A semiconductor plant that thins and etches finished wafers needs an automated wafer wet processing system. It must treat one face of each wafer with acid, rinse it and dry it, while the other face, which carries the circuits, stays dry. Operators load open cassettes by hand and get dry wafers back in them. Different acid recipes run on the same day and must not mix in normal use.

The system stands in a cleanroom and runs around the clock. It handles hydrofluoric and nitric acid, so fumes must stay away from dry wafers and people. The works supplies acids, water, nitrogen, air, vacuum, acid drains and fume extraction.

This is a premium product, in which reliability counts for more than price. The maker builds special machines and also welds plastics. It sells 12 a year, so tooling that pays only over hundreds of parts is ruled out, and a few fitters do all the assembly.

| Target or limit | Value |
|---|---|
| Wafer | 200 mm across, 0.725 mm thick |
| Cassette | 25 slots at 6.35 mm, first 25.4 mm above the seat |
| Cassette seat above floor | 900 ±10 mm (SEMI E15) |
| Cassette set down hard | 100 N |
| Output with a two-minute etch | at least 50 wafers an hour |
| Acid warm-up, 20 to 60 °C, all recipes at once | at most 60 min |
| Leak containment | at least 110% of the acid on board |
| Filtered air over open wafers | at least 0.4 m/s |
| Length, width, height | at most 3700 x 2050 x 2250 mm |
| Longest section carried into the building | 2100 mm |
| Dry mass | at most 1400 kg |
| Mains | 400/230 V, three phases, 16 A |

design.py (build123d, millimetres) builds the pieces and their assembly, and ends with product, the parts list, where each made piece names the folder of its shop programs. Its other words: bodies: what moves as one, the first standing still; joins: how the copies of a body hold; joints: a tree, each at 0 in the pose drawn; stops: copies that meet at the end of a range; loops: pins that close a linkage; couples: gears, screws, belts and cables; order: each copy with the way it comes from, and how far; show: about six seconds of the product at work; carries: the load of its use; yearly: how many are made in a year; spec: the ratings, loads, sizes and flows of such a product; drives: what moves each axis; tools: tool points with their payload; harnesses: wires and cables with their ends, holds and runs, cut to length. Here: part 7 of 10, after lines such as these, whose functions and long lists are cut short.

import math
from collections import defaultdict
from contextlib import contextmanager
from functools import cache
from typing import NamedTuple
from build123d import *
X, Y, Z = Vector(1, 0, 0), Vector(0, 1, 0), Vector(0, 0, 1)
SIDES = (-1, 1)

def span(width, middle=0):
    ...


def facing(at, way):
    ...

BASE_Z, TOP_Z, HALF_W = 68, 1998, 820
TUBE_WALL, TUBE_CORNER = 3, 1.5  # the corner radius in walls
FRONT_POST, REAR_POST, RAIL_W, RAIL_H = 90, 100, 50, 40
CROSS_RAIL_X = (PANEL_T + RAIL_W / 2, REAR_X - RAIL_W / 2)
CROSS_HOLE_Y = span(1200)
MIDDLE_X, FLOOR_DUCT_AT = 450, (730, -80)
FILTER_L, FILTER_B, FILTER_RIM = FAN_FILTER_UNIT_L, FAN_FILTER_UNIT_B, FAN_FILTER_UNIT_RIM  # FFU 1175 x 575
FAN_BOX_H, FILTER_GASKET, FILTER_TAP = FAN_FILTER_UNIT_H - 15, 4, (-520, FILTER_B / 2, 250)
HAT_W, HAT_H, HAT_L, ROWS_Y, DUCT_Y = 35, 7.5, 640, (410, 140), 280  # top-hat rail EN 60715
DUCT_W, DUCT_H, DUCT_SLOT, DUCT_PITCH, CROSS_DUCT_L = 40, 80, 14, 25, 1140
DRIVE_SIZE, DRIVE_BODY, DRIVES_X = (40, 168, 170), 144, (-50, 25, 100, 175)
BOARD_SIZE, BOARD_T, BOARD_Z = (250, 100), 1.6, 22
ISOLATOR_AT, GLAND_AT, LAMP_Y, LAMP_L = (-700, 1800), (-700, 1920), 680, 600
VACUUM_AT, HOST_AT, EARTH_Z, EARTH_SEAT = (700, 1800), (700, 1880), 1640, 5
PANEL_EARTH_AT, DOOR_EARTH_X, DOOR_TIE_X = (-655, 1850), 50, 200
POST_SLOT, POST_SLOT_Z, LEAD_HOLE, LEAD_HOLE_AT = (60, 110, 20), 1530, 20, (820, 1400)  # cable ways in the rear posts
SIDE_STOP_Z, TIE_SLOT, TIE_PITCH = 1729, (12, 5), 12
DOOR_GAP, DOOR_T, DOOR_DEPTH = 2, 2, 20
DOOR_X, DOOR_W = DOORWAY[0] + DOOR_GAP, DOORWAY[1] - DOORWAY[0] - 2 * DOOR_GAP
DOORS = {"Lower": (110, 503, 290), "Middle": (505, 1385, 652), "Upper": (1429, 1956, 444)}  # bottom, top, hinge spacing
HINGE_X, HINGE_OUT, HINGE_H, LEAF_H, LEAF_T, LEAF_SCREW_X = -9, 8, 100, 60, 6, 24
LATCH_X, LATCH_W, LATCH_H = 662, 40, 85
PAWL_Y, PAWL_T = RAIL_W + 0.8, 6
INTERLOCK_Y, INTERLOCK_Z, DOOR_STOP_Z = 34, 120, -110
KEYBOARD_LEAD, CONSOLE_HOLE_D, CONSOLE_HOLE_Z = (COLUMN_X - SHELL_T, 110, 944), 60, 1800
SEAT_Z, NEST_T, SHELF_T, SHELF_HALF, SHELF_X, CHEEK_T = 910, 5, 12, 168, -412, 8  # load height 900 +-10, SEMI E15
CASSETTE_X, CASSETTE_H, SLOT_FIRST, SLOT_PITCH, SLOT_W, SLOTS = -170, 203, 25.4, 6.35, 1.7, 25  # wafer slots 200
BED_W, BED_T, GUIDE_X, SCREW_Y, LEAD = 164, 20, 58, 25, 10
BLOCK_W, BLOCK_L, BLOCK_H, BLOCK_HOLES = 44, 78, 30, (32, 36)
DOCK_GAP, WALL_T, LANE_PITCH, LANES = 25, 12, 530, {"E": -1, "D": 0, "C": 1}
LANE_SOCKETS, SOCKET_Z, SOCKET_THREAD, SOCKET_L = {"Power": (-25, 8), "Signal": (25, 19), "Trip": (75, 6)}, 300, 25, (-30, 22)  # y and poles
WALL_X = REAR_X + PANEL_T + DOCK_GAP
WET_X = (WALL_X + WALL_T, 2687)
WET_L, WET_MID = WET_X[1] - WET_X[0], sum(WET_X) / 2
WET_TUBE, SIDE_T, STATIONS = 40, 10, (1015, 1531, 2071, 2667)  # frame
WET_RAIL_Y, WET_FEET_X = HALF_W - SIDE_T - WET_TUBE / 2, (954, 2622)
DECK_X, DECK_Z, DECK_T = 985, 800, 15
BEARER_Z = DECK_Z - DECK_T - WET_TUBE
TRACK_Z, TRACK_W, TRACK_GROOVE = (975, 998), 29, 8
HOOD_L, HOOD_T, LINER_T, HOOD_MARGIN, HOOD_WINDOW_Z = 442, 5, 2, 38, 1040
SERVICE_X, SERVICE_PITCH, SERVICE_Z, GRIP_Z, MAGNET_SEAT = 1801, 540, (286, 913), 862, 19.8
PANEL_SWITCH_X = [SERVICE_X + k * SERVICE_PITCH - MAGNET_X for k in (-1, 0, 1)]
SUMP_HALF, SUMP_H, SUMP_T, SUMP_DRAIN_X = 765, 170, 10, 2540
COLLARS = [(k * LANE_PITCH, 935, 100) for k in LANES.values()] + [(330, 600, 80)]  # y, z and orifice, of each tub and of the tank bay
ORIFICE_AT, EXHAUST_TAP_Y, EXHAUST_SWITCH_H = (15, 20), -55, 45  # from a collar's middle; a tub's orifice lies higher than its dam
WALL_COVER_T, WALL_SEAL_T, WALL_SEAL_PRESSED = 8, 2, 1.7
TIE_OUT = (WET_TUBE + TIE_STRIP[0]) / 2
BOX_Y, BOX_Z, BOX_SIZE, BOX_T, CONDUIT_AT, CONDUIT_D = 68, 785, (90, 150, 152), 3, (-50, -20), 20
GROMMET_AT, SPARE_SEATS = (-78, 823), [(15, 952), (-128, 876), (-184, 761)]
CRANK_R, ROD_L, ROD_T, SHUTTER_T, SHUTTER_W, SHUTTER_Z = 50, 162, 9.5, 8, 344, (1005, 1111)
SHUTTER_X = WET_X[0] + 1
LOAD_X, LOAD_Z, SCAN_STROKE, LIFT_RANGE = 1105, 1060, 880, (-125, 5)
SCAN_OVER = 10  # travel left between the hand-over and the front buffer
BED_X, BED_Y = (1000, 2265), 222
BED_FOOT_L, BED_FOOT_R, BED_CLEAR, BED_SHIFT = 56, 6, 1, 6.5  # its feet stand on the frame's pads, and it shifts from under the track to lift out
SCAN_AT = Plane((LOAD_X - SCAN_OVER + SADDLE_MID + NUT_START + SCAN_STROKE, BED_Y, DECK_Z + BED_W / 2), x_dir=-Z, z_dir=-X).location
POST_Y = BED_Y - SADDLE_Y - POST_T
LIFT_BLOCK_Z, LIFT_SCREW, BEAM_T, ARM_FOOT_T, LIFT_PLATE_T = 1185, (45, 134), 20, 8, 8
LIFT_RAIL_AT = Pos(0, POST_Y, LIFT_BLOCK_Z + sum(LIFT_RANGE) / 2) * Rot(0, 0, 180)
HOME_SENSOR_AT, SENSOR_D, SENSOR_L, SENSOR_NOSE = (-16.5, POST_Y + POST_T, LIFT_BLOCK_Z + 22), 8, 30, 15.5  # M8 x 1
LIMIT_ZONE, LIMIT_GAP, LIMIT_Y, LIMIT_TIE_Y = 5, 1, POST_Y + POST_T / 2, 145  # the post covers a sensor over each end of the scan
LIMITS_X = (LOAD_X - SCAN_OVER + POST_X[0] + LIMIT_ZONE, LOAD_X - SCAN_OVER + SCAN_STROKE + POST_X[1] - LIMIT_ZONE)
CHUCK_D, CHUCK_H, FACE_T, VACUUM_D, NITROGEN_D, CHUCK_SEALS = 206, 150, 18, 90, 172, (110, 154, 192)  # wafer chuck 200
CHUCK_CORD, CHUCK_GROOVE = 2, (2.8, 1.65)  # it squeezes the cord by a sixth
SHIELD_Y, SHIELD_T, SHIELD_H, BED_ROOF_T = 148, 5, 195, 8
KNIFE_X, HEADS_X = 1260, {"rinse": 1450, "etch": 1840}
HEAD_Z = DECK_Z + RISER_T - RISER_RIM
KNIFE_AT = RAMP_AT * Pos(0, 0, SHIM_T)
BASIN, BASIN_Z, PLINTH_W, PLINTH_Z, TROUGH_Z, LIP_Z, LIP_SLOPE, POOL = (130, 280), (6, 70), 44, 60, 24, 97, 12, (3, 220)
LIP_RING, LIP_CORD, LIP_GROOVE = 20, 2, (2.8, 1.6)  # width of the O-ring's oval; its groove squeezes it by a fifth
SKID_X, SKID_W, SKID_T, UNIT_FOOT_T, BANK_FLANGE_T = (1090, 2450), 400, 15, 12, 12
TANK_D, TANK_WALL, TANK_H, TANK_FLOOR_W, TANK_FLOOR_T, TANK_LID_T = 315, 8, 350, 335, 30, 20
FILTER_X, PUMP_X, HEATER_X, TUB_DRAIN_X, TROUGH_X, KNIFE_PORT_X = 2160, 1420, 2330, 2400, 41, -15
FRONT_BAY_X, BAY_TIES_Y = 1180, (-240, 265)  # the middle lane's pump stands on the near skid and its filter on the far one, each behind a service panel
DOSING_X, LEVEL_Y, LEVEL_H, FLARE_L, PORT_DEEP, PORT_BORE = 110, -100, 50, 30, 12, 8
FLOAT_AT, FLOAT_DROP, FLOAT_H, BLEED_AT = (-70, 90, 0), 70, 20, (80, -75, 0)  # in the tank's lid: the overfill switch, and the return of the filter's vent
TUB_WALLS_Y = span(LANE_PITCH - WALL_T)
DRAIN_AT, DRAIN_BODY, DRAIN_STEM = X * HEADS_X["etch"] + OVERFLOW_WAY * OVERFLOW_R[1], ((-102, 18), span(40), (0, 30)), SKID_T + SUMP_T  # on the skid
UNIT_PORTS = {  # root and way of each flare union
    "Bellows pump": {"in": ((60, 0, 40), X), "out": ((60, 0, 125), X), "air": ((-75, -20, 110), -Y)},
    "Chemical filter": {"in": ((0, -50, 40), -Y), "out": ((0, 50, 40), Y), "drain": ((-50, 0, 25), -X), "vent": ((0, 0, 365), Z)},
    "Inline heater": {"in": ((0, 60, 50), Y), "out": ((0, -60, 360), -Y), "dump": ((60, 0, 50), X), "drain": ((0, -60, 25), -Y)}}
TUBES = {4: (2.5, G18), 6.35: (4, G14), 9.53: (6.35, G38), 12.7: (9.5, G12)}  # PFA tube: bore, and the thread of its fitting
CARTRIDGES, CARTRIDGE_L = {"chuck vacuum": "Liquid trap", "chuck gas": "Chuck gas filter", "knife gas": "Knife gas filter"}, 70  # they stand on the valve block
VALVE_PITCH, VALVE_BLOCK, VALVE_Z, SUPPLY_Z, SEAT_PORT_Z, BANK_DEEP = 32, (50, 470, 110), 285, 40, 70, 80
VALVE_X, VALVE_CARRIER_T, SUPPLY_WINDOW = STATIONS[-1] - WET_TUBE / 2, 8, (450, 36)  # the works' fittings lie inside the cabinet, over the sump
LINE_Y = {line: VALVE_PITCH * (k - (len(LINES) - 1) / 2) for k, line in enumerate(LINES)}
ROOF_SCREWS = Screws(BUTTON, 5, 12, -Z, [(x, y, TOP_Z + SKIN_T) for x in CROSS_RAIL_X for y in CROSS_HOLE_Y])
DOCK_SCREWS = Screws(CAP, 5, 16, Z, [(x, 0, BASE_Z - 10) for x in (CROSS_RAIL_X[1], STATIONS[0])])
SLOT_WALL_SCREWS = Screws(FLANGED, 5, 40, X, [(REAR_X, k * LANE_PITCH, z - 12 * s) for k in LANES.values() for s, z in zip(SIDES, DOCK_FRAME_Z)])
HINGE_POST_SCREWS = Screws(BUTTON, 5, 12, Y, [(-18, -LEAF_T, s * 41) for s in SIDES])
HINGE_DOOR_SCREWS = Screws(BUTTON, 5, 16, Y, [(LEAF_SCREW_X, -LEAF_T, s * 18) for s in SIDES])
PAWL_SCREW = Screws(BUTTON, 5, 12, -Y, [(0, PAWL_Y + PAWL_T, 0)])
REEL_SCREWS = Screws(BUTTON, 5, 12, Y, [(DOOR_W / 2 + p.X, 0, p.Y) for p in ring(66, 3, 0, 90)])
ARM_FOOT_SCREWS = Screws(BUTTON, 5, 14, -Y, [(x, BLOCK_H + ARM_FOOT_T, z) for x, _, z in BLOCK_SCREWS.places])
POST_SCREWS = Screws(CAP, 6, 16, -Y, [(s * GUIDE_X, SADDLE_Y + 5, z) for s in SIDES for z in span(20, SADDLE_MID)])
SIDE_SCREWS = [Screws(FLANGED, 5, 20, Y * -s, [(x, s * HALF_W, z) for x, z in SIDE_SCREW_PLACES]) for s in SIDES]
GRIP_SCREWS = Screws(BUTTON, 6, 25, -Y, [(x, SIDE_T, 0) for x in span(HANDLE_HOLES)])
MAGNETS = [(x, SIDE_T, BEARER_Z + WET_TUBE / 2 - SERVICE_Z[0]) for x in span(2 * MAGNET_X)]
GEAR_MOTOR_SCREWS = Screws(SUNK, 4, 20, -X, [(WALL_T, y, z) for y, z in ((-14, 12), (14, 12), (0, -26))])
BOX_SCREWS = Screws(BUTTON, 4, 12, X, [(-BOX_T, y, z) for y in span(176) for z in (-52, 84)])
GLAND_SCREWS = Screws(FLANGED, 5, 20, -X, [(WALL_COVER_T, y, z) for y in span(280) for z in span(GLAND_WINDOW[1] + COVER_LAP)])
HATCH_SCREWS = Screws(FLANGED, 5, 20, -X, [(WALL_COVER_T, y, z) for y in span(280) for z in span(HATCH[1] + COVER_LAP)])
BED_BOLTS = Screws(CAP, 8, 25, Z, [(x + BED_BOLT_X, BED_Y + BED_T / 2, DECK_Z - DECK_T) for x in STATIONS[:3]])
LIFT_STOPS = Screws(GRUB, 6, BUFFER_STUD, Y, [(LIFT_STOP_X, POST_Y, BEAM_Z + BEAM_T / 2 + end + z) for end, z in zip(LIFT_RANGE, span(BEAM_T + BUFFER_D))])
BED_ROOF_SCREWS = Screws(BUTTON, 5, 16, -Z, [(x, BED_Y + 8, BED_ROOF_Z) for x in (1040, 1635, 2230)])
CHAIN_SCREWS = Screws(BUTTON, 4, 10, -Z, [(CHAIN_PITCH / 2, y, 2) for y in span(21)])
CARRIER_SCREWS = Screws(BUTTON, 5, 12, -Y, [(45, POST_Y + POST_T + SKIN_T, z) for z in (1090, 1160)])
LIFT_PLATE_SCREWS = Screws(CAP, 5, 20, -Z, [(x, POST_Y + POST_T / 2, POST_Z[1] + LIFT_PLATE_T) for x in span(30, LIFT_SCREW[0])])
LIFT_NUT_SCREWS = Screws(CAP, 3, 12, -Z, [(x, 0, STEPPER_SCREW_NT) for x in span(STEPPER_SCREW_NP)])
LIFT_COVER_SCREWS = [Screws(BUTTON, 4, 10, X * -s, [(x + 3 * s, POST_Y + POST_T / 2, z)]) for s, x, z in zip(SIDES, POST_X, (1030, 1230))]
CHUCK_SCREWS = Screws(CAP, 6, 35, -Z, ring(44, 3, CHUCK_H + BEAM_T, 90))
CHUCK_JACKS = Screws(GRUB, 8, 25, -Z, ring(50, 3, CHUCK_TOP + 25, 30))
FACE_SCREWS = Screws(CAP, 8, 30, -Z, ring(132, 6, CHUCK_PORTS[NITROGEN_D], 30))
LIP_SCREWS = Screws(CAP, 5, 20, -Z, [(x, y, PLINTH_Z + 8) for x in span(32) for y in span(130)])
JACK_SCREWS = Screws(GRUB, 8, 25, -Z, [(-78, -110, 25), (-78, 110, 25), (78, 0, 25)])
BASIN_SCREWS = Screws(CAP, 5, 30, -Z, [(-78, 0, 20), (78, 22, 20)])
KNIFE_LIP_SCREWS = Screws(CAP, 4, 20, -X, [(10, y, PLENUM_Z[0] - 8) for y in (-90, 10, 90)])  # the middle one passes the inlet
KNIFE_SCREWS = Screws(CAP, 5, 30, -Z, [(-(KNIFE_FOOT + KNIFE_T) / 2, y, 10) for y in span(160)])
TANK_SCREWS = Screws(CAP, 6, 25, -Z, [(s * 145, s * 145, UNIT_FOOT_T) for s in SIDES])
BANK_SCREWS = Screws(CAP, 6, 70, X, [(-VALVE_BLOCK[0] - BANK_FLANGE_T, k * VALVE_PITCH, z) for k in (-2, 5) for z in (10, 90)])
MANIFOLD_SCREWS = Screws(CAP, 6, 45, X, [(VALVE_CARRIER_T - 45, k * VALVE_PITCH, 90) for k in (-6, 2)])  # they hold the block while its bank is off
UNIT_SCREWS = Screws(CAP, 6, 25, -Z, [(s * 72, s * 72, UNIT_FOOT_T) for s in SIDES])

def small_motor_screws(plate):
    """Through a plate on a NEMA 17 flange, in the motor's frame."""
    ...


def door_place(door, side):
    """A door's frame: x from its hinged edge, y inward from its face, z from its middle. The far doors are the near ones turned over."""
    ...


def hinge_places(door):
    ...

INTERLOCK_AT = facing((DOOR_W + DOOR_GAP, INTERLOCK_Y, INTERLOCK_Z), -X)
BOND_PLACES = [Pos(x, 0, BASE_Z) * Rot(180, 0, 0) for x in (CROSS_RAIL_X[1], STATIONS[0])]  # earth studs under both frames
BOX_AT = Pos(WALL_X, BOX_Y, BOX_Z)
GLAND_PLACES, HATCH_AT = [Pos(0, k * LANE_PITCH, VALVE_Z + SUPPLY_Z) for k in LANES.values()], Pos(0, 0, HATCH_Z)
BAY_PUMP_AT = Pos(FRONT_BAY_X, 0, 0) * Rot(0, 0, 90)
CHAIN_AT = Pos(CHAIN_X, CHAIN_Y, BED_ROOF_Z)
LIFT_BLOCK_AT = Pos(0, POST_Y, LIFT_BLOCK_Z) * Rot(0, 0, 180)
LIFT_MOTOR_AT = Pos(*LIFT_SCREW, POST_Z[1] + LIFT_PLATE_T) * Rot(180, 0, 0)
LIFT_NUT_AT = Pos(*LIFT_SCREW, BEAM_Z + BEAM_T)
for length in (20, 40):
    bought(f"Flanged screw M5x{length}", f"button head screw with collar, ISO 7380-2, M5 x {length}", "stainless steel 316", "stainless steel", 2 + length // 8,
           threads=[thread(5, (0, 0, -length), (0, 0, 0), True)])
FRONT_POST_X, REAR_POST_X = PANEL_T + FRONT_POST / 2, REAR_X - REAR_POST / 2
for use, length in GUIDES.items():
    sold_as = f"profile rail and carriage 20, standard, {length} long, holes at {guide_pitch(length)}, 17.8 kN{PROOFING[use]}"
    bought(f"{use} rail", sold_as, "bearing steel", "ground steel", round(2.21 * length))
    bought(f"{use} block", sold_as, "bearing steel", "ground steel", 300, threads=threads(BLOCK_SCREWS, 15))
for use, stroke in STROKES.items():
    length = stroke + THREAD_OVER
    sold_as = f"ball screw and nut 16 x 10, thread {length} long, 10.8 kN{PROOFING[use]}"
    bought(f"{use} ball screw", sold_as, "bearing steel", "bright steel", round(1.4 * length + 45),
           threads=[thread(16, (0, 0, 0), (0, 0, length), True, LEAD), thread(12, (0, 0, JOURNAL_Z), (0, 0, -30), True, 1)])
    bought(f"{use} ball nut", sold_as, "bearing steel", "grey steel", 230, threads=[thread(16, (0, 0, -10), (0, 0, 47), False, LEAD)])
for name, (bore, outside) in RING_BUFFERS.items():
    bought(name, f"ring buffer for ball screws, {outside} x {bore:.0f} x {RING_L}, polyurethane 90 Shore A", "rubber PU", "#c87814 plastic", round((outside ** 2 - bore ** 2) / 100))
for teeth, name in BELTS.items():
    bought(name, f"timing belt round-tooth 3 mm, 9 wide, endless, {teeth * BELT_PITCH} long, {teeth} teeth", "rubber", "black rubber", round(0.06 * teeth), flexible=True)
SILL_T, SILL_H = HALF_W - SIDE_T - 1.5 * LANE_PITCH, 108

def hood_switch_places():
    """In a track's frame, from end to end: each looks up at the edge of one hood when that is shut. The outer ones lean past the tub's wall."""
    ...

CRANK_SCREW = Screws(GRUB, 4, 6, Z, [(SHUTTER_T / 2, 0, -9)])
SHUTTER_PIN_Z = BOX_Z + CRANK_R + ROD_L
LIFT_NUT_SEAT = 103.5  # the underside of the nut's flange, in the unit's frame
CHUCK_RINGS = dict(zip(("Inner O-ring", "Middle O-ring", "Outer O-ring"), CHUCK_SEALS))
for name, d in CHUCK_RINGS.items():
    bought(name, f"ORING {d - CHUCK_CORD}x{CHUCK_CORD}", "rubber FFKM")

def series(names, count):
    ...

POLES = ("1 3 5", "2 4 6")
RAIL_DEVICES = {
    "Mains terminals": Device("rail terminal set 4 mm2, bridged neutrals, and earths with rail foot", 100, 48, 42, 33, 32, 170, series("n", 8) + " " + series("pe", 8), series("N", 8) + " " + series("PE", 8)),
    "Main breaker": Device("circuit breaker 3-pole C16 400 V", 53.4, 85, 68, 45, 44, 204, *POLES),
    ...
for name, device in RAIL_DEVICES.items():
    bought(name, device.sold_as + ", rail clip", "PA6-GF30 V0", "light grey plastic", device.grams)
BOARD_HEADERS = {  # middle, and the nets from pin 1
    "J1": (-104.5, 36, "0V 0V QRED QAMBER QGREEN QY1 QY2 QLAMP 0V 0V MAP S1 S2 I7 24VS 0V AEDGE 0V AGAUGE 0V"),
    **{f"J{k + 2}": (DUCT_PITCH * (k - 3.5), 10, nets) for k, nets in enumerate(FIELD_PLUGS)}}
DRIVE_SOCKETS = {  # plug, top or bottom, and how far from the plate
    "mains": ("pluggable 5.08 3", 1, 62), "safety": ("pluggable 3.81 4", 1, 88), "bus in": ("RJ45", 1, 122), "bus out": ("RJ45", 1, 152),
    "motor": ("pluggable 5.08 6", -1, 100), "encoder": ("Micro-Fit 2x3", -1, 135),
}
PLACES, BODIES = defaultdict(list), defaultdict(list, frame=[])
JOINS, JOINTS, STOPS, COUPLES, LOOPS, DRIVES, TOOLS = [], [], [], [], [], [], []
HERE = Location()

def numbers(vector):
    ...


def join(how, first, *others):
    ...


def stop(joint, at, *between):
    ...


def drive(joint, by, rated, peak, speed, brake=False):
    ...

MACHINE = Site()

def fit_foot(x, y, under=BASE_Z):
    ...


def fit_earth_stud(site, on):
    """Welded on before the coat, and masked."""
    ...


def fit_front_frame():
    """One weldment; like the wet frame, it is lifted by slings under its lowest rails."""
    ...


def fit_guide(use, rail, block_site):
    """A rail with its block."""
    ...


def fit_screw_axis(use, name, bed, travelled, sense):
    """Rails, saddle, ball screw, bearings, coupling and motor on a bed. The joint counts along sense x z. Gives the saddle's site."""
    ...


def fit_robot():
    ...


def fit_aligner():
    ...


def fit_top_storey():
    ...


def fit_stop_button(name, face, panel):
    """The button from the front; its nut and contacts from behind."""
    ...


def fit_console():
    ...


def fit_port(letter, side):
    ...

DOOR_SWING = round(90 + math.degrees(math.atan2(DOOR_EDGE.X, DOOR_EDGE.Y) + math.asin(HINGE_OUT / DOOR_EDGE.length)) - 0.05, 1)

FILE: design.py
def fit_door(door, side):
    frame, name = MACHINE.on(door_place(door, side)), f"{'near' if side < 0 else 'far'} {door.lower()}"
    leaf = frame.joint(f"{name} door", "hinge", -Z, (HINGE_X, -HINGE_OUT, 0), (0, DOOR_SWING), after={f"{name} latch": 90}, holds_by="hand")
    latch = leaf.on(Pos(LATCH_X, 0, 0))
    paddle = latch.joint(f"{name} latch", "hinge", Y, (0, 5, 0), (0, 90))
    turn = JOINTS[-1]
    frame.fit("Door interlock", INTERLOCK_AT, X * -30)
    with frame.group(leaf.body, Y * -150):
        pan = leaf.fit("Plain lower door" if name == "far lower" else f"{door} door")
        leaf.fit(f"{door} hinge bar", HERE, Y * 30, weld=[pan])
        if name == "near upper":  # it covers the mains gear
            fit_earth_stud(leaf.on(facing((DOOR_EARTH_X, DOOR_T, 0), Y)), pan)
        if door == "Middle":
            leaf.fit("Door window", Pos(DOOR_W / 2, DOOR_T, 0), Y * 30, glue=[pan])
            leaf.fit("Window trim", Pos(DOOR_W / 2, 0, 0), Y * -30, glue=[pan])
        if name == "near lower":
            leaf.fit("Pendant reel", Pos(DOOR_W / 2, DOOR_T, 0) * Rot(-90, 0, 0), Y * 30)
            leaf.screw(REEL_SCREWS)
        leaf.fit("Door magnet", Pos(DOOR_W + DOOR_GAP, 0, INTERLOCK_Z), Y * 30, glue=[pan])
        turn["holds_by"] = latch.step([latch.put("Latch body"), paddle.put("Latch paddle")], Y * -70)
        latch.fit("Panel nut", facing((0, DOOR_T, 0), Y), Y * 70)
        for at in hinge_places(door):
            leaf.step([frame.put("Hinge frame leaf", at), leaf.put("Hinge door leaf", at)], Y * -30)
        leaf.screw(HINGE_DOOR_SCREWS.moved(*hinge_places(door)))
    frame.screw(HINGE_POST_SCREWS.moved(*hinge_places(door)))
    paddle.fit("Pawl", Pos(0, PAWL_Y, 0), Y * 20)  # with the door swung open
    paddle.screw(PAWL_SCREW)
    stop(leaf.body, 0, pan, f"Door stop-{len(PLACES['Pawl'])}")
    stop(leaf.body, DOOR_SWING, pan, "Front panel-1")


def fit_wet_frame():
    m, rails, bearers = MACHINE, defaultdict(list), {}
    for s in SIDES:
        y = s * WET_RAIL_Y
        low = m.fit("Wet bottom rail", Pos(WET_X[0], y, BASE_Z), *([Y * 60] if rails else []))
        posts = [m.fit("Wet end post" if x == STATIONS[-1] else "Wet post", Pos(x, y, BASE_Z + WET_TUBE), Z * 30, weld=[low]) for x in STATIONS]
        rails["Sump bearer"].append(low)
        rails["Deck bearer"].append(m.fit("Wet top rail", Pos(WET_X[0], y, BEARER_Z), Z * 30, weld=posts))
        for x in (DECK_X + 5 + TUBE_WALL, WET_X[1] - TUBE_WALL):
            m.fit("Rail cap", Pos(x, y, BEARER_Z + WET_TUBE / 2), X * math.copysign(20, x - WET_MID), weld=rails["Deck bearer"][-1:])
        for x in WET_FEET_X:
            m.fit("Foot bush", Pos(x, y, BASE_Z), Z * -20, weld=[low])
    for piece, z in (("Sump bearer", BASE_Z), ("Deck bearer", BEARER_Z)):
        for x in STATIONS:
            bearers[x] = m.fit(piece, Pos(x, 0, z), Z * 60, weld=rails[piece])
    for x in STATIONS[:3]:
        for k in LANES.values():
            m.fit("Bed pad", Pos(x, k * LANE_PITCH + BED_Y, DECK_Z - DECK_T), Z * 30, weld=[bearers[x]])
    for x in STATIONS[1:3]:
        m.fit("Tie strip", Pos(x + TIE_OUT, 0, BEARER_Z), X * 30, weld=[bearers[x]])
    m.fit("Valve carrier", Pos(VALVE_X, 0, VALVE_Z), X * -60, weld=["Wet end post-1", "Wet end post-2"])
    m.fit("Earth stud", BOND_PLACES[1], Z * -30, weld=["Sump bearer-1"])
    for s in SIDES:
        for x in WET_FEET_X:
            fit_foot(x, s * WET_RAIL_Y, BASE_Z - TUBE_WALL)


def fit_sump():
    """The sides are set round the posts; the floor slides in between them from the front, with the chemical units on it."""
    sump = MACHINE.on(Pos(WET_MID, 0, BASE_Z + WET_TUBE))
    skids = {k: MACHINE.on(Pos(0, k * LANE_PITCH, BASE_Z + WET_TUBE + SUMP_T + SKID_T)) for k in LANES.values()}
    sides = [sump.fit(f"{name} sump side", Pos(0, s * (SUMP_HALF - SUMP_T / 2), 0), Y * (-60 * s), X * -1800) for s, name in zip(SIDES, ("Near", "Far"))]
    with sump.group("sump", X * -1800):
        floor = sump.fit("Sump floor", rests=[f"Sump bearer-{k + 1}" for k in range(len(STATIONS))], weld=sides)  # hot gas, as all welds in plastics
        for skid in skids.values():
            skid.fit("Skid", HERE, Z * 200, weld=[floor])
            skid.fit("Drain valves", Pos(DRAIN_AT), Z * 200)
        skids[0].fit("Leak sensor", Pos(SKID_X[1], 0, -SKID_T / 2), X * 20, Z * 200)
        for k, skid in skids.items():
            tank = skid.on(Pos(HEADS_X["etch"], 0, 0))
            with tank.group(f"tank {k + 2}", Z * 500):
                plate = tank.fit("Tank floor")
                shell = tank.fit("Tank shell", Pos(0, 0, TANK_FLOOR_T), Z * 30, weld=[plate])
                lid = tank.on(Pos(0, 0, TANK_FLOOR_T + TANK_H + TANK_LID_T))
                lid.fit("Tank lid", HERE, Z * 30, weld=[shell])
                lid.fit("Level sensor", Pos(0, LEVEL_Y, 0), Z * 30)
                lid.fit("Overfill switch", Pos(*FLOAT_AT), Z * (FLOAT_DROP + 10))
            tank.screw(TANK_SCREWS)
            seats = {"Chemical filter": skid.on(Pos(FILTER_X, 0, 0)) if k else skids[1].on(Pos(FRONT_BAY_X, 0, 0)),
                     "Bellows pump": skid.on(Pos(PUMP_X, 0, 0)) if k else skids[-1].on(BAY_PUMP_AT), "Inline heater": skid.on(Pos(HEATER_X, 0, 0))}
            for piece, seat in seats.items():
                seat.fit(piece, HERE, Z * 500)
                seat.screw(UNIT_SCREWS)


def fit_shutter(letter, lane):
    """The slot wall with its shutter, crank and motor."""
    box, name = lane.on(BOX_AT), f"shutter {letter}"
    crank = lane.on(Pos(SHUTTER_X, BOX_Y, BOX_Z)).joint(f"crank {letter}", "hinge", X, (-25, 0, 0), (0, 180))
    link = crank.on(Pos(SHUTTER_T, 0, CRANK_R)).joint(f"rod {letter}", "hinge", X, (4, 0, 0))
    blade = lane.on(Pos(SHUTTER_X, 0, SHUTTER_PIN_Z)).joint(name, "slide", -Z, (4, 0, 60), (0, 2 * CRANK_R))
    LOOPS.append({"between": [link.body, name], "at": link.point(4, 0, ROD_L), "axis": lane.way(X)})
    wall = lane.fit("Slot wall", Pos(WALL_X, 0, 0))
    blade.fit("Shutter", HERE, X * 30)
    lane.fit("Shutter guide", Pos(WET_X[0], 0, sum(SHUTTER_Z) / 2 - CRANK_R), X * 30, weld=[wall])
    drive(crank.body, box.step([box.put("Shutter motor"), box.on(body=crank.body).put("Shutter motor shaft")], X * -40), 1, 2, 180, brake=True)  # no brake: the worm locks itself
    box.screw(GEAR_MOTOR_SCREWS)
    crank.fit("Shutter crank", HERE, X * 30)
    crank.screw(CRANK_SCREW)
    link.fit("Shutter rod", Pos(0.3, 0, 0), X * 30)
    lane.step([crank.put("Shoulder screw", facing((SHUTTER_T, 0, CRANK_R), X)), blade.put("Shoulder screw", facing((SHUTTER_T, BOX_Y, 0), X))], X * 30)
    lane.fit("Socket plate", Pos(WALL_X, 0, SOCKET_Z), X * -30)
    for use, (y, _) in LANE_SOCKETS.items():
        lane.fit(f"{use} socket", facing((WET_X[0], y, SOCKET_Z), X), X * 30)
    lane.fit("Wall grommet", facing((WALL_X, *GROMMET_AT), X), X * -30, press=[wall])
    return wall


def fit_shutter_box(letter, box):
    """After docking, so that no lead hangs over the sill while the cabinets close."""
    with box.group(f"shutter box {letter}", X * -130, Z * 400, Y * (-2 * HALF_W)):
        cover = box.fit("Shutter box")
        box.fit("Conduit", Pos(*CONDUIT_AT, -BOX_SIZE[2] / 2), Z * -30, glue=[cover])
    box.screw(BOX_SCREWS, then=[X * -150, Y * (-2 * HALF_W)])


def fit_tub(letter, lane):
    deck = lane.fit("Deck", Pos(DECK_X, 0, DECK_Z), Z * 250)
    dam = lane.fit("Tub dam", Pos(DECK_X, 0, DECK_Z), Z * 250, weld=[deck])
    walls = [lane.fit("Tub wall", Pos(WET_MID, y, DECK_Z), Z * 250, weld=[deck, dam]) for y in TUB_WALLS_Y]
    lane.fit("Head riser", Pos(0, 0, DECK_Z), Z * 250, weld=[deck])
    shield = lane.fit("Splash shield", Pos(DECK_X, SHIELD_Y, DECK_Z), Z * 250, weld=[deck, dam, walls[1]])
    lane.step([lane.put("Limit sensor", facing((x, LIMIT_Y, DECK_Z - DECK_T), -Z)) for x in LIMITS_X], Z * -100, Y * (2 * HALF_W))
    tracks = [lane.on(Pos(WET_MID, s * LANE_PITCH / 2, TRACK_Z[0]) * Rot(0, 0, 90 - 90 * s)) for s in SIDES]
    for track, wall in zip(tracks, walls):
        track.fit("Hood track", HERE, Z * 50, weld=[wall])
    for at in hood_switch_places():
        tracks[0].on(at).fit("Hood switch", HERE, Z * -30)
    with lane.group(f"slot wall {letter}", X * -150):
        join("weld", fit_shutter(letter, lane), *walls, dam, "Sump floor-1")
    return [deck, *walls, shield]


def fit_head(name, head):
    with head.group(name, Z * 250):
        head.fit("Basin")
        head.screw(JACK_SCREWS, wetted=True)
        head.fit("Sparger", Pos(0, 0, PLINTH_Z), Z * 30)
        head.fit("Lip seal", Pos(0, 0, PLINTH_Z + LIP_GROOVE[1] / 2), Z * 30)
        head.fit("Lip block", Pos(0, 0, PLINTH_Z), Z * 30)
        head.screw(LIP_SCREWS, wetted=True)
    head.screw(BASIN_SCREWS, wetted=True)

def fit_lane_works(letter, lane):
    scan, lift = f"scan {letter}", f"lift {letter}"
    carriage = lane.on(Pos(LOAD_X, 0, 0), scan)
    with lane.group(scan, Y * -BED_SHIFT, Z * 250):
        lane.fit("Scan bed", SCAN_AT)
        saddle, motor = fit_screw_axis("Scan", scan, lane.on(SCAN_AT), SCAN_STROKE - SCAN_OVER, -1)
        drive(scan, motor, 360, 1070, 300)
        lane.fit("Bed roof", Pos(BED_X[0], BED_Y, DECK_Z + BED_W), Z * 30)
        lane.screw(BED_ROOF_SCREWS)
        lane.fit("Drag chain", CHAIN_AT, Z * 30)
        lane.on(CHAIN_AT).screw(CHAIN_SCREWS)
        slide = carriage.joint(lift, "slide", Z, (0, POST_Y - BLOCK_H / 2, LIFT_BLOCK_Z), LIFT_RANGE)
        rotor = carriage.on(LIFT_MOTOR_AT).joint(f"{lift} screw", "hinge", -Z, (0, 0, -10))
        carriage.fit("Lift post", HERE, Y * -30)
        saddle.screw(POST_SCREWS)
        fit_guide("Lift", carriage.on(LIFT_RAIL_AT), slide.on(LIFT_BLOCK_AT))
        pins = [carriage.fit("Buffer", facing(p, -Y), Y * -40) for p in LIFT_STOPS.places]
        carriage.fit("Home sensor", facing(HOME_SENSOR_AT, Y), Y * 30)
        carriage.fit("Chain carrier", HERE, Y * 70)
        carriage.screw(CARRIER_SCREWS)
    lane.screw(BED_BOLTS, then=[Z * -WET_TUBE, X * 60, Y * (2 * HALF_W)])
    for use, x in HEADS_X.items():
        fit_head(f"{use} head {letter}", lane.on(Pos(x, 0, HEAD_Z)))
    lane.fit("Flow meter", Pos(HEADS_X["etch"], 0, HEAD_Z + BASIN_Z[0]) * Rot(180, 0, 0), Z * -112, Y * (2 * HALF_W))
    knife = lane.on(Pos(0, 0, DECK_Z) * KNIFE_AT)
    knife.step([knife.put("Knife shim", Pos(0, y, 0)) for _, y, _ in KNIFE_SCREWS.places], Z * 250)
    with knife.group(f"knife {letter}", Z * 250):
        knife.fit("Knife body")
        knife.fit("Knife lip", HERE, X * 30)
        knife.screw(KNIFE_LIP_SCREWS, wetted=True)
    knife.screw(KNIFE_SCREWS, wetted=True)
    arm = slide.fit("Chuck arm", HERE, Y * -40)
    for end, pin in zip(LIFT_RANGE, pins):
        stop(lift, end, arm, pin)
    slide.screw(ARM_FOOT_SCREWS.moved(LIFT_BLOCK_AT), then=[X * -70, Z * 300])
    with carriage.group(f"{lift} motor", Z * 220):
        carriage.fit("Lift motor plate")
        case = carriage.put("Lift motor", LIFT_MOTOR_AT)
        screw, nut = rotor.put("Lift screw"), slide.put("Lift nut", LIFT_NUT_AT * Pos(0, 0, -LIFT_NUT_SEAT))
        carriage.step([case, screw, nut], Z * 220)
        carriage.on(LIFT_MOTOR_AT).screw(small_motor_screws(LIFT_PLATE_T))
    carriage.screw(LIFT_PLATE_SCREWS)
    slide.on(LIFT_NUT_AT).screw(LIFT_NUT_SCREWS, then=[Y * -60, Z * 300])
    COUPLES.append({"follows": rotor.body, "drive": lift, "ratio": -180, "between": [screw, nut], "unit": True})
    drive(lift, [case, screw], 200, 200, 20, brake=True)  # no brake: Tr8 x 2 locks itself
    carriage.fit("Lift cover", HERE, Y * -210, Z * 420)
    carriage.screw(*LIFT_COVER_SCREWS)
    chuck = slide.on(Pos(0, 0, LOAD_Z))
    with chuck.group(f"chuck {letter}", Z * -5, Y * -150):
        chuck.fit("Chuck body")
        chuck.step([chuck.put(name, Pos(0, 0, FACE_T + CHUCK_GROOVE[1] / 2)) for name in CHUCK_RINGS], Z * -20)
        face = chuck.fit("Chuck face", HERE, Z * -30)
        chuck.screw(FACE_SCREWS, wetted=True)
    chuck.screw(CHUCK_SCREWS, CHUCK_JACKS, wetted=True)
    TOOLS.append({"on": face, "at": chuck.point(0, 0, 0), "payload_kg": 0.2})


def fit_hoods(letter, lane, wall, track):
    """Two outer hoods at the ends, and two inner ones that slide under them."""
    under, over = WET_L / 2 - HOOD_L, WET_L - 2 * HOOD_L
    for kind, middle, reach in (("Inner", HOOD_L / 2, (0, under)), ("Outer", (WET_L - HOOD_L) / 2, (-over, 0))):
        pair = {}
        for s, end, place in zip(SIDES, (wall, "End wall-1"), ("front", "rear")):
            name = f"{place} {kind.lower()} hood {letter}"
            hood = lane.on(Pos(WET_MID + s * middle, 0, TRACK_Z[1] - TRACK_GROOVE)).joint(name, "slide", X * s, reach=reach, lifts_off=True)
            with hood.group(name, Z * 420):
                pair[name] = hood.fit(f"{kind} hood")
                hood.fit(f"{kind} hood pane", HERE, Z * -400, glue=[pair[name]])
            stop(name, reach[1], pair[name], end)
        for name, other in zip(pair, reversed(pair)):
            stop(name, reach[0], pair[name], track if kind == "Inner" else pair[other])


def fit_panel_switches(side):
    seats = [facing((x, side * (WET_RAIL_Y - WET_TUBE / 2), BEARER_Z + WET_TUBE / 2), Y * -side) for x in PANEL_SWITCH_X]
    MACHINE.step([MACHINE.put("Panel switch", at) for at in seats], Y * (-50 * side))


def fit_wet_side(side, screws):
    MACHINE.fit("Side panel", Pos(0, side * (HALF_W - SIDE_T / 2), 0), Y * (50 * side), weld=[f"{'Near' if side < 0 else 'Far'} sump side-1"])
    MACHINE.screw(screws)
    for k in (-1, 0, 1):
        name = f"{'near' if side < 0 else 'far'} service panel {k + 2}"
        place = Pos(SERVICE_X + k * SERVICE_PITCH, side * HALF_W, SERVICE_Z[0]) * Rot(0, 0, 90 + 90 * side)
        panel = MACHINE.on(place).joint(name, "slide", -Y, reach=(0, 200), loose=True)  # it stands in its opening, and two magnets hold it to the frame
        grip = panel.on(Pos(0, 0, GRIP_Z - SERVICE_Z[0]))
        with panel.group(name, Y * -60):
            sheet = panel.fit("Service panel")
            for p in MAGNETS:
                panel.fit("Panel magnet", facing(p, -Y), Y * 20, press=[sheet])
            grip.fit("Panel grip", HERE, Y * -30)
            grip.screw(GRIP_SCREWS)


def fit_wall_cover(plate, seal, at, screws):
    cover = MACHINE.on(Pos(WET_X[1] + WALL_T + WALL_SEAL_PRESSED, 0, 0) * at)
    cover.fit(seal, HERE, X * 80)
    cover.fit(plate, HERE, X * 80)
    cover.screw(screws)


def fit_wet_cabinet():
    m, lanes = MACHINE, {letter: MACHINE.on(Pos(0, k * LANE_PITCH, 0)) for letter, k in LANES.items()}
    with m.group("wet cabinet", X * 300):
        with m.group("wet frame"):
            fit_wet_frame()
        for s in SIDES:
            fit_panel_switches(s)
        fit_sump()
        tubs = [fit_tub(letter, lane) for letter, lane in lanes.items()]
        join("weld", "Slot wall-2", "Slot wall-1", "Slot wall-3")
        end = m.fit("End wall", Pos(WET_X[1], 0, 0), X * 50, weld=["Sump floor-1", *(copy for tub in tubs for copy in tub)])
        for y, z, _ in COLLARS:
            m.fit("Exhaust collar", Pos(WET_X[1] + WALL_T, y, z), X * 50, weld=[end])
            m.fit("Exhaust switch", facing((WET_X[1], y + EXHAUST_TAP_Y, z), -X), X * -100, Z * 600 if z > DECK_Z else Y * HALF_W)
        for s, wall in zip(SIDES, (tubs[0][1], tubs[-1][2])):
            m.fit("Sill", Pos(WET_X[0], s * (HALF_W - SIDE_T - SILL_T / 2), TRACK_Z[1]), Y * (50 * s), weld=[wall])
        for letter, lane in lanes.items():
            valves = lane.on(Pos(VALVE_X, 0, VALVE_Z))
            for piece, screws in (("Valve block", MANIFOLD_SCREWS), ("Valve bank", BANK_SCREWS)):
                valves.fit(piece, HERE, X * -100, Y * (2 * HALF_W))
                valves.screw(screws, then=[X * -80, Y * (2 * HALF_W)])
            valves.step([valves.put(piece, Pos(-VALVE_BLOCK[0] / 2, LINE_Y[line], VALVE_BLOCK[2])) for line, piece in CARTRIDGES.items()], Z * 20, X * -100, Y * (2 * HALF_W))
            fit_lane_works(letter, lane)
        for s, screws in zip(SIDES, SIDE_SCREWS):
            fit_wet_side(s, screws)
        for at in GLAND_PLACES:
            fit_wall_cover("Gland plate", "Gland seal", at, GLAND_SCREWS)
        fit_wall_cover("Hatch", "Hatch seal", HATCH_AT, HATCH_SCREWS)
        for k, (letter, lane) in enumerate(lanes.items()):
            fit_hoods(letter, lane, f"Slot wall-{k + 1}", f"Hood track-{2 * k + 1}")
    m.screw(SLOT_WALL_SCREWS, then=[X * -130, Y * (-2 * HALF_W)])
    for letter, lane in lanes.items():
        fit_shutter_box(letter, lane.on(BOX_AT))
    for y in CROSS_HOLE_Y:
        m.fit("Dock bar", Pos(CROSS_RAIL_X[1], y, BASE_Z), Z * -20)
        m.on(Pos(0, y, 0)).screw(DOCK_SCREWS)
    m.step([m.put("Earth nut", at * Pos(0, 0, EARTH_SEAT + 1)) for at in BOND_PLACES], Z * -15)


def slot_height(k):
    """The underside of the wafer in the cassette's slot k, from 0."""
    return SEAT_Z + SLOT_FIRST - SLOT_W / 2 + k * SLOT_PITCH


def fit_machine():
    m = MACHINE
    with m.group("front frame"):
        fit_front_frame()
    for s, name in zip(SIDES, ("near stop", "far stop")):
        fit_stop_button(name, m.on(facing((REAR_POST_X, s * HALF_W, SIDE_STOP_Z), Y * s)), TUBE_WALL)
    m.fit("Console grommet", facing((0, 0, CONSOLE_HOLE_Z), X), X * -30, press=["Front panel-1"])
    hand = fit_robot()
    hand.fit("Wafer", HERE, Z * 20, rests=["Fork-1"])
    fit_aligner()
    fit_top_storey()
    fit_console()
    fit_port("A", 1)
    fit_port("B", -1)
    fit_wet_cabinet()
    for s in SIDES:
        for door in DOORS:
            fit_door(door, s)
    m.fit("Roof", Pos(MIDDLE_X, 0, TOP_Z), Z * 50)
    m.screw(ROOF_SCREWS)
    return hand.at.position.Z


HAND_Z = fit_machine()


# ================================================================ Wiring
# 400/230 V, 3 phases, 16 A, 5 x 2.5: gland, isolator, main breaker; neutral and earth on the mains terminals, earth also on the studs of frame, rear panel and the door over the mains gear and, by a strap, on the wet frame.
#   Through both contactors: heater breaker (30 mA residual current), heater relay, 3 heaters (230 V, 6.5 A each); drive breaker, 4 servo drives and the 48 V supply.
#   Ahead of them: service breaker, filter fan (0.8 A) and the 24 V supply.
# Servo drive 4 runs the robot's lift (2.8 A) and its brake; drives 1 to 3 run the scans (1.6 A each).
# 48 V, 10 A: arm drive (shoulder, elbow, wrist, aligner; 1.6 A each) and lift drive (3 steppers, 1.7 A each).
# 24 V, 20 A, in ways fused at 2 A (7.5 A in all): controller with the valve banks' logic, safety relay, the drives' logic, screen, and the interface board with lamps, tower, vacuum valves and sensors.
#   One way, fused at 10 A, passes a make contact of each contactor: the solenoids of the 3 valve banks (1.7 A each, limited to 3 A by their ports) and the shutter module (3 gear motors, 0.4 A each).
# Every servo has an absolute encoder; the lifts' steppers have home sensors, whose supply also feeds the hood switches.
# The cabinets part at each lane's three sockets (scan motor and heater; encoder, lift, home sensor, hood switches and valve bank; chemical trips) and at its shutter's plug, under the floor.
# Each valve bank hangs on an IO-Link port of the controller, and reads its tank's level, its heater's Pt100, the etch flow, the scan's two limits and its chuck's vacuum;
#   it also works the lane's three drain valves (0.17 A each), and the middle one reports a leak. A heater runs only while its liquid flows.
# The works bring to each valve block: three chemicals and water at 2 bar, air at 4, nitrogen at 2, vacuum, a scrubbed vent, and drains for rinse water, spills and spent acid; and from below, an acid drain to the sump and to each lane's drain valves.
#   An adjuster on each valve sets its flow. Nitrogen for chuck and knife passes a filter behind its valve, and the chuck's vacuum a liquid trap. The flush rinses tank and loop with water.
# Stop buttons, doors with hoods and service panels, and port covers are three chains of two channels. On the first two the safety relay drops every drive's safe torque off and the contactors:
#   the springs then shut pump air, dosing, water and gas, and the latched vacuum keeps the wafers. An open port cover stops only the robot (O5, O6). M1 and M2 tell the controller.
# A fourth chain (I9, I10) does as the stop buttons do, without the controller: the four exhaust switches, the three tanks' overfill switches and the leak sensor. The set-up key (I7) doesn't bridge it.
# The controller pulses I12 while it runs. It stops doing so if a heater warms without flow or demand; then, or if it hangs, the contactors drop.
# After any of these, and at power-on, the relay stays off until the reset button (I11) is pressed and let go, with both contactors open (I8).
# The robot stops in category 1: O7 falls at once, the arm drive brakes along the path (0.28 s from full speed, at 18 N m), and O5 and O6 take the torque off 0.4 s later.
#   Its logic hangs ahead of the contactors; if that fails too, it shorts the windings.
# The closed rear posts serve as conduits: power goes down in the near one, signals and vacuum in the far one.
HARNESSES = []
STANDS_OUT = {"ferrule": 5, "screw": 2, "ring": 11, "pluggable": 10, "Micro-Fit": 8, "JST": 2.4, "RJ45": 22, "USB-A": 24, "IDC": 4.5, "M8": 30, "M12": 46, "M23": 64}
CORE_COLOURS = "white brown green yellow grey pink blue red black violet orange white-green brown-green white-yellow yellow-brown".split()
NET_COLOURS = {"PE": "green-yellow", "N": "light blue", "6N": "light blue"}
DUCTS = {"Wiring duct-1": HAT_L, "Wiring duct-2": HAT_L, **{f"Cross duct-{k}": CROSS_DUCT_L for k in (1, 2, 3)}}
NEAR_DUCT, FAR_DUCT, REAR_DUCT, LOW_DUCT, FRONT_DUCT = DUCTS
ROOMS = {duct: (span(length), span(DUCT_W), (0, DUCT_H)) for duct, length in DUCTS.items()}
BOARD, PATCH_D, SENSOR_LEAD_D, POST_MID = "Interface board-1", 4.5, 4.3, HALF_W - RAIL_W / 2


@cache
def frame_of(copy):
    piece, count = copy.rsplit("-", 1)
    return Plane(PLACES[piece][int(count) - 1])


def spot(copy, *p):
    return frame_of(copy).from_local_coords(Vector(*p))


def aim(copy, way):
    return spot(copy, way) - frame_of(copy).origin


def upward(copy):
    return frame_of(copy).to_local_coords(frame_of(copy).origin + Z)


def numbered(nets):
    return {str(k + 1): net for k, net in enumerate(nets.split())}


def share_in(duct, points):
    """How much of a way lies in a duct."""
    legs = [(frame_of(duct).to_local_coords(a + (b - a) * (k / 10 + 0.05)), (b - a).length) for a, b in zip(points, points[1:]) for k in range(10)]
    return sum(length for p, length in legs if all(low < v < high for v, (low, high) in zip(p, ROOMS[duct]))) / sum(length for _, length in legs)


def corner(way, duct, lane):
    """Where a way that leaves a plate's duct meets the line of a cross duct."""
    line = spot(duct, 0, *lane)
    return Vector(line.X, way[-1].Y, line.Z)


class Harness:
    """Ends and ties are placed in the frame of their copy, other holds in the machine's. A run is cut to the length of its way, and a wire finds its pins by its net."""

    def __init__(self, name, after):
        self.data = {"name": name, "after": after, "ends": {}, "holds": {}, "runs": [], "wires": [], "cables": []}
        self.at, self.out, self.nets, self.used = {}, {}, {}, defaultdict(int)
        HARNESSES.append(self.data)

    def end(self, name, copy, by, nets, at, out, row=None, **more):
        self.out[name], self.nets[name] = aim(copy, out), nets if isinstance(nets, dict) else numbered(nets)
        self.at[name] = spot(copy, at) + self.out[name] * STANDS_OUT.get(by.split()[0], 0)
        ways = {"along" if by == "strip" else "out": out, "row": row}
        self.data["ends"][name] = {"on": copy, "by": by, "at": numbers(spot(copy, at)), **{key: numbers(aim(copy, way)) for key, way in ways.items() if way}, **more}
        return name

    def clamps(self, name, copy, nets, mouths, out, by="ferrule", **more):
        pins = {pin: numbers(spot(copy, p)) for pin, p in zip(nets, mouths)}
        return self.end(name, copy, by, nets, sum(mouths, Vector()) / len(mouths), out, pins=pins, **more)

    def terminals(self, name, copy, names, nets=None):
        """Terminals of a rail device, all on its top or all on its bottom."""
        mouths = [RAIL_DEVICES[copy.rsplit("-", 1)[0]].terminals()[pin] for pin in names.split()]
        return self.clamps(name, copy, dict(zip(names.split(), (nets or names).split())), mouths, Y * math.copysign(1, mouths[0].Y))

    def socket(self, name, copy, which, nets=""):
        if which in DRIVE_SOCKETS:
            by, s, z = DRIVE_SOCKETS[which]
            return self.end(name, copy, by, nets, (0, s * DRIVE_BODY / 2, z), Y * s, X, keyed="labels")
        device = RAIL_DEVICES[copy.rsplit("-", 1)[0]]
        return self.end(name, copy, device.sockets[which], nets, device.socket(which), Z, X)

    def angled(self, end, way):
        self.out[end], self.data["ends"][end]["exit"] = way, numbers(way)
        return end

    def threaded(self, *ends):
        """Their plugs and ferrules go on once the cables are drawn through."""
        for end in ends:
            self.data["ends"][end]["fitted_in_place"] = True

    def header(self, ref):
        x, y, nets = BOARD_HEADERS[ref]
        self.end(ref, BOARD, "pluggable", nets, (x, y, BOARD_T + 9), Z)
        self.data["ends"][ref] = {"board": BOARD, "ref": ref, "out": numbers(self.out[ref]), "keyed": "coding pins", "fitted_in_place": True}
        return ref

    def node(self, at, along, **how):
        name = f"h{len(self.data['holds']) + 1}"
        self.at[name], self.data["holds"][name] = Vector(at), {"at": numbers(Vector(at)), "along": numbers(along), **how}
        return name

    def tie(self, copy, at, along):
        return self.node(spot(copy, at), aim(copy, along), tie=copy)

    def tape(self, copy, at, along):
        return self.node(at, along, by="tape", on=copy)  # a self-adhesive clip

    def in_post(self, side, x, *heights):
        """Breakouts inside a rear post; the highest lies under its upper slot."""
        return [self.node((x, side * POST_MID, z), Z) for z in (*heights, POST_SLOT_Z - 90)]

    def run(self, *way, slack=0, bend=12, **more):
        """Ends, holds and the points between them; corners are cut at the radius bend."""
        start, points = way[0], [self.at[way[0]]]
        for stop in way[1:]:
            points.append(self.at[stop] if isinstance(stop, str) else Vector(stop))
            if isinstance(stop, str):
                legs = [b - a for a, b in zip(points, points[1:])]
                turns = [math.radians(a.get_angle(b)) for a, b in zip(legs, legs[1:])]
                length = sum(leg.length for leg in legs) - sum(bend * (2 * math.tan(turn / 2) - turn) for turn in turns)
                inside = {"in": duct for duct in ROOMS if share_in(duct, points) > 0.6}
                self.data["runs"].append({"via": [start, math.ceil(1.002 * length + 0.5 + slack), *map(numbers, points[1:-1]), stop], **(inside or more)})
                start, points = stop, points[-1:]
        return start

    def duct(self, copy, lane, *ends, mouth=0, bend=12):
        """The way of a trunk at lane (across, above the floor), toward the mouth -1 or 1, with a drop through the nearest slot to each end."""
        places = [frame_of(copy).to_local_coords(self.at[end]) for end in ends]
        toward, drops = mouth * DUCTS[copy] / 2 or sum(p.X for p in places) / len(places), defaultdict(list)
        for end, p in zip(ends, places):
            slot, side = round(p.X / DUCT_PITCH) * DUCT_PITCH, math.copysign(1, p.Y)
            top = p.Z + (bend + 8) * self.out[end].dot(frame_of(copy).z_dir)
            way = [(p.X, p.Y, top) if top > p.Z + 1 else (p.X, p.Y - side * bend, top)]
            if top > DUCT_H:  # in through the open top
                way += [(p.X, lane[0] if abs(p.Y) < 100 else p.Y / 2, top), (p.X, lane[0], (top + DUCT_H) / 2), (p.X, *lane)]
            else:
                way += [(slot, side * y, top) for y in (DUCT_W / 2 + 10, DUCT_W / 3)]
                if bend >= 18:  # a stiff cable sweeps round to the middle
                    way.append((slot + math.copysign(DUCT_W / 3, toward - p.X), side * max(side * lane[0], 0), top))
            lead = min(DUCT_PITCH * math.ceil(2 * bend / DUCT_PITCH), abs(toward - slot) - 10) if mouth else bend
            drops[slot + math.copysign(lead, toward - p.X)].append([end, *(spot(copy, q) for q in way)])
        stops = sorted(drops, reverse=mouth < 0)
        first, last = drops[stops[0]].pop(), [spot(copy, toward, *lane)] if mouth else drops[stops[-1]].pop()[::-1]
        nodes = [self.node(spot(copy, x, *lane), frame_of(copy).x_dir) if drops[x] else spot(copy, x, *lane) for x in stops]
        for x, node in zip(stops, nodes):
            for way in drops[x]:
                self.run(*way, node, bend=bend, slack=3)
        return [*first, *nodes, *last]

    def cross(self, near, far, lane, **more):
        """Joins a way from each plate along the rear panel."""
        self.run(*near, corner(near, REAR_DUCT, lane), *(spot(REAR_DUCT, x, *lane) for x in span(-CROSS_DUCT_L)), corner(far, REAR_DUCT, lane), *far[::-1], bend=25, **more)

    def pin(self, end, net):
        pin = min((pin for pin, own in self.nets[end].items() if own == net), key=lambda pin: self.used[end, pin])
        self.used[end, pin] += 1
        return pin

    def wires(self, nets, size, colour, amps, *ends):
        """From each end on to the next."""
        for a, b in zip(ends, ends[1:]):
            self.data["wires"] += [[net, f"{a}.{self.pin(a, net)}", f"{b}.{self.pin(b, net)}", f"{size} {NET_COLOURS.get(net, colour)}", amps] for net in nets.split()]

    def cable(self, kind, a, b, amps=0, nets=None, **more):
        """With a core for each net of b, or for each of nets."""
        cores = [[net, self.pin(a, net), self.pin(b, net), NET_COLOURS.get(net, colour), amps] for net, colour in zip(nets.split() if nets else self.nets[b].values(), CORE_COLOURS)]
        self.data["cables"].append({"kind": kind, "from": a, "to": b, **({"cores": cores} if cores else {}), **more})

    def hose(self, name, d, *ports):
        """A PFA tube between two fittings, each given by copy, place and way out."""
        ends = []
        for end, (copy, at, out) in zip(("from", "to"), ports):
            sunk = 0 if copy.rsplit("-", 1)[0] in UNIT_PORTS else PORT_DEEP + 0.3 * d
            ends.append(self.end(f"{name} {end}", copy, "fitting", "", Vector(at) - out * sunk, out, fitted_in_place=True))
        self.cable(f"PFA hose {d}x{TUBES[d][0]}", *ends, d=d)
        return ends


def phases(stage):
    return " ".join(f"{stage}L{k}" for k in (1, 2, 3))


def wire_mains():
    h, poles = Harness("Supply", FRONT_DUCT), [[Vector(x, y, -45) for x in (-14, 0, 14)] for y in span(54)]
    cores = phases(0) + " N PE"
    h.end("works", "Mains gland-1", "open", cores, (0, 0, 50), -Z)
    del h.data["ends"]["works"]["on"]
    h.end("strip", "Mains gland-1", "strip", cores, (0, 0, -20), -Z)
    h.clamps("isolator", "Isolator contacts-1", numbered(phases(0)), poles[1], Y)
    h.terminals("rail", "Mains terminals-1", "n8 pe1", "N PE")
    h.run("works", h.node(spot("Mains gland-1", 0, 0, 18), X, by="Mains gland-1"), "strip", slack=-1)
    h.run("strip", (h.at["isolator"].X, *GLAND_AT), "isolator", bend=20, cover="sleeve")
    h.run("strip", (820, *GLAND_AT), (h.at["rail"].X, h.at["rail"].Y, GLAND_AT[1]), "rail", bend=25, slack=10, cover="sleeve")
    h.cable("5x2.5 cable", "works", "strip", 12)
    h.wires(phases(0), "2.5 mm2", "black", 12, "strip", "isolator")
    h.wires("N PE", "2.5 mm2", "black", 3, "strip", "rail")

    h = Harness("Main feed", FRONT_DUCT)
    h.clamps("isolator", "Isolator contacts-1", numbered(phases(1)), poles[0], -Y)
    way = h.duct(NEAR_DUCT, (11, 43), h.terminals("breaker", "Main breaker-1", POLES[1], phases(1)), mouth=1)
    h.run(*way, way[-1] + X * 40, (h.at["isolator"].X, ISOLATOR_AT[0], way[-1].Z), "isolator", bend=20, cover="sleeve")
    h.wires(phases(1), "2.5 mm2", "black", 12, "isolator", "breaker")

    for stage, row, *devices in ((2, 0, "Main breaker-1", "Contactor-2"), (3, 1, "Contactor-2", "Contactor-1"), (4, 0, "Contactor-1", "Drive breaker-1", "Heater breaker-1")):
        h = Harness(f"Mains links {stage}", FRONT_DUCT)
        ends = [h.terminals(f"d{k}", copy, POLES[row], phases(stage)) for k, copy in enumerate(devices)]
        h.wires(phases(stage), "2.5 mm2", "black", 11, *ends)
        if stage == 2:
            ends.insert(0, h.terminals("service", "Service breaker-1", "1", "2L3"))
            h.wires("2L3", "2.5 mm2", "black", 2, *ends[:2])
        for a, b in zip(ends, ends[1:]):
            h.run(a, h.at[a] + h.out[a] * 35, h.at[b] + h.out[b] * 35, b, bend=20)

    h = Harness("Heater return", FRONT_DUCT)
    a, b, c = h.terminals("rail", "Mains terminals-1", "n1 pe2", "N PE"), h.terminals("relay", "Heater relay-1", "PE"), h.terminals("breaker", "Heater breaker-1", "n", "N")
    over = {end: Vector(h.at[end].X, h.at[end].Y, h.at[b].Z + 45) for end in (a, b, c)}
    fork = h.run(a, over[a], h.node(over[c] + X * 30, X), bend=20, cover="sleeve")
    for end, net, amps in ((b, "PE", 0), (c, "N", 6.5)):
        h.run(fork, over[end], end, bend=20)
        h.wires(net, "1.5 mm2", "", amps, a, end)

    h = Harness("Power plate", FRONT_DUCT)
    ends = [h.terminals("neutral", "Mains terminals-1", series("N", 7), "N " * 7), h.terminals("earth", "Mains terminals-1", series("PE", 8), "PE " * 8),
            h.terminals("service", "Service breaker-1", "2", "7L3"), h.terminals("drives", "Drive breaker-1", POLES[1], phases(5)),
            h.terminals("heaters", "Heater breaker-1", "N 2 4 6", "6N " + phases(6)), h.terminals("relay", "Heater relay-1", "N L1 L2 L3", "6N " + phases(6))]
    h.wires("6N " + phases(6), "1.5 mm2", "black", 6.5, "heaters", "relay")
    loads = [("service", h.terminals("control", "Control supply-1", "L N PE", "7L3 N PE"), 1.2), ("drives", h.terminals("motors", "Motor supply-1", "L N PE", "5L2 N PE"), 2.4)]
    loads += [("drives", h.socket(f"servo{k + 1}", f"Servo drive-{k + 1}", "mains", f"5L{k % 3 + 1} N PE"), amps) for k, amps in enumerate((1.5, 1.5, 1.5, 2.8))]
    for breaker, load, amps in loads:
        for source, net in zip((breaker, "neutral", "earth"), h.nets[load].values()):
            h.wires(net, "0.75 mm2", "black", amps * (net != "PE"), source, load)
    *way, last = h.duct(NEAR_DUCT, (0, 30), *ends, *(load for _, load, _ in loads), mouth=1)
    mouth = h.run(*way, h.node(last, X))
    h.end("stud", "Earth stud-1", "ring M6", "PE", (0, 0, EARTH_SEAT), -Y, Z)
    h.run(mouth, h.at[mouth] + X * 40, (800, -690, EARTH_Z), (800, h.at["stud"].Y + 3, EARTH_Z), "stud", bend=20)
    h.wires("PE", "2.5 mm2", "", 0, "earth", "stud")
    h.end("fan", "Fan box-1", "lead", "7L3 N PE", (FILTER_L / 2 - 50, 55, FAN_BOX_H + 7), Y)
    h.run(mouth, h.at[mouth] + X * 50, (h.at[mouth].X + 50, h.at["fan"].Y, h.at["fan"].Z), "fan", bend=20, cover="sleeve")
    for source, net in zip(("service", "neutral", "earth"), h.nets["fan"].values()):
        h.wires(net, "0.75 mm2", "black", 0.8 * (net != "PE"), source, "fan")


def bond_frames():
    h = Harness("Earth strap", "Dock bar-2")
    ends = [h.end(name, f"Earth stud-{k}", "ring M6", "PE", (0, 0, EARTH_SEAT), out, Z) for name, k, out in (("front", 2, X), ("wet", 4, -X))]
    h.run(ends[0], (h.at["front"] + h.at["wet"]) / 2 - Z * 10, ends[1])
    h.wires("PE", "6 mm2", "", 0, *ends)
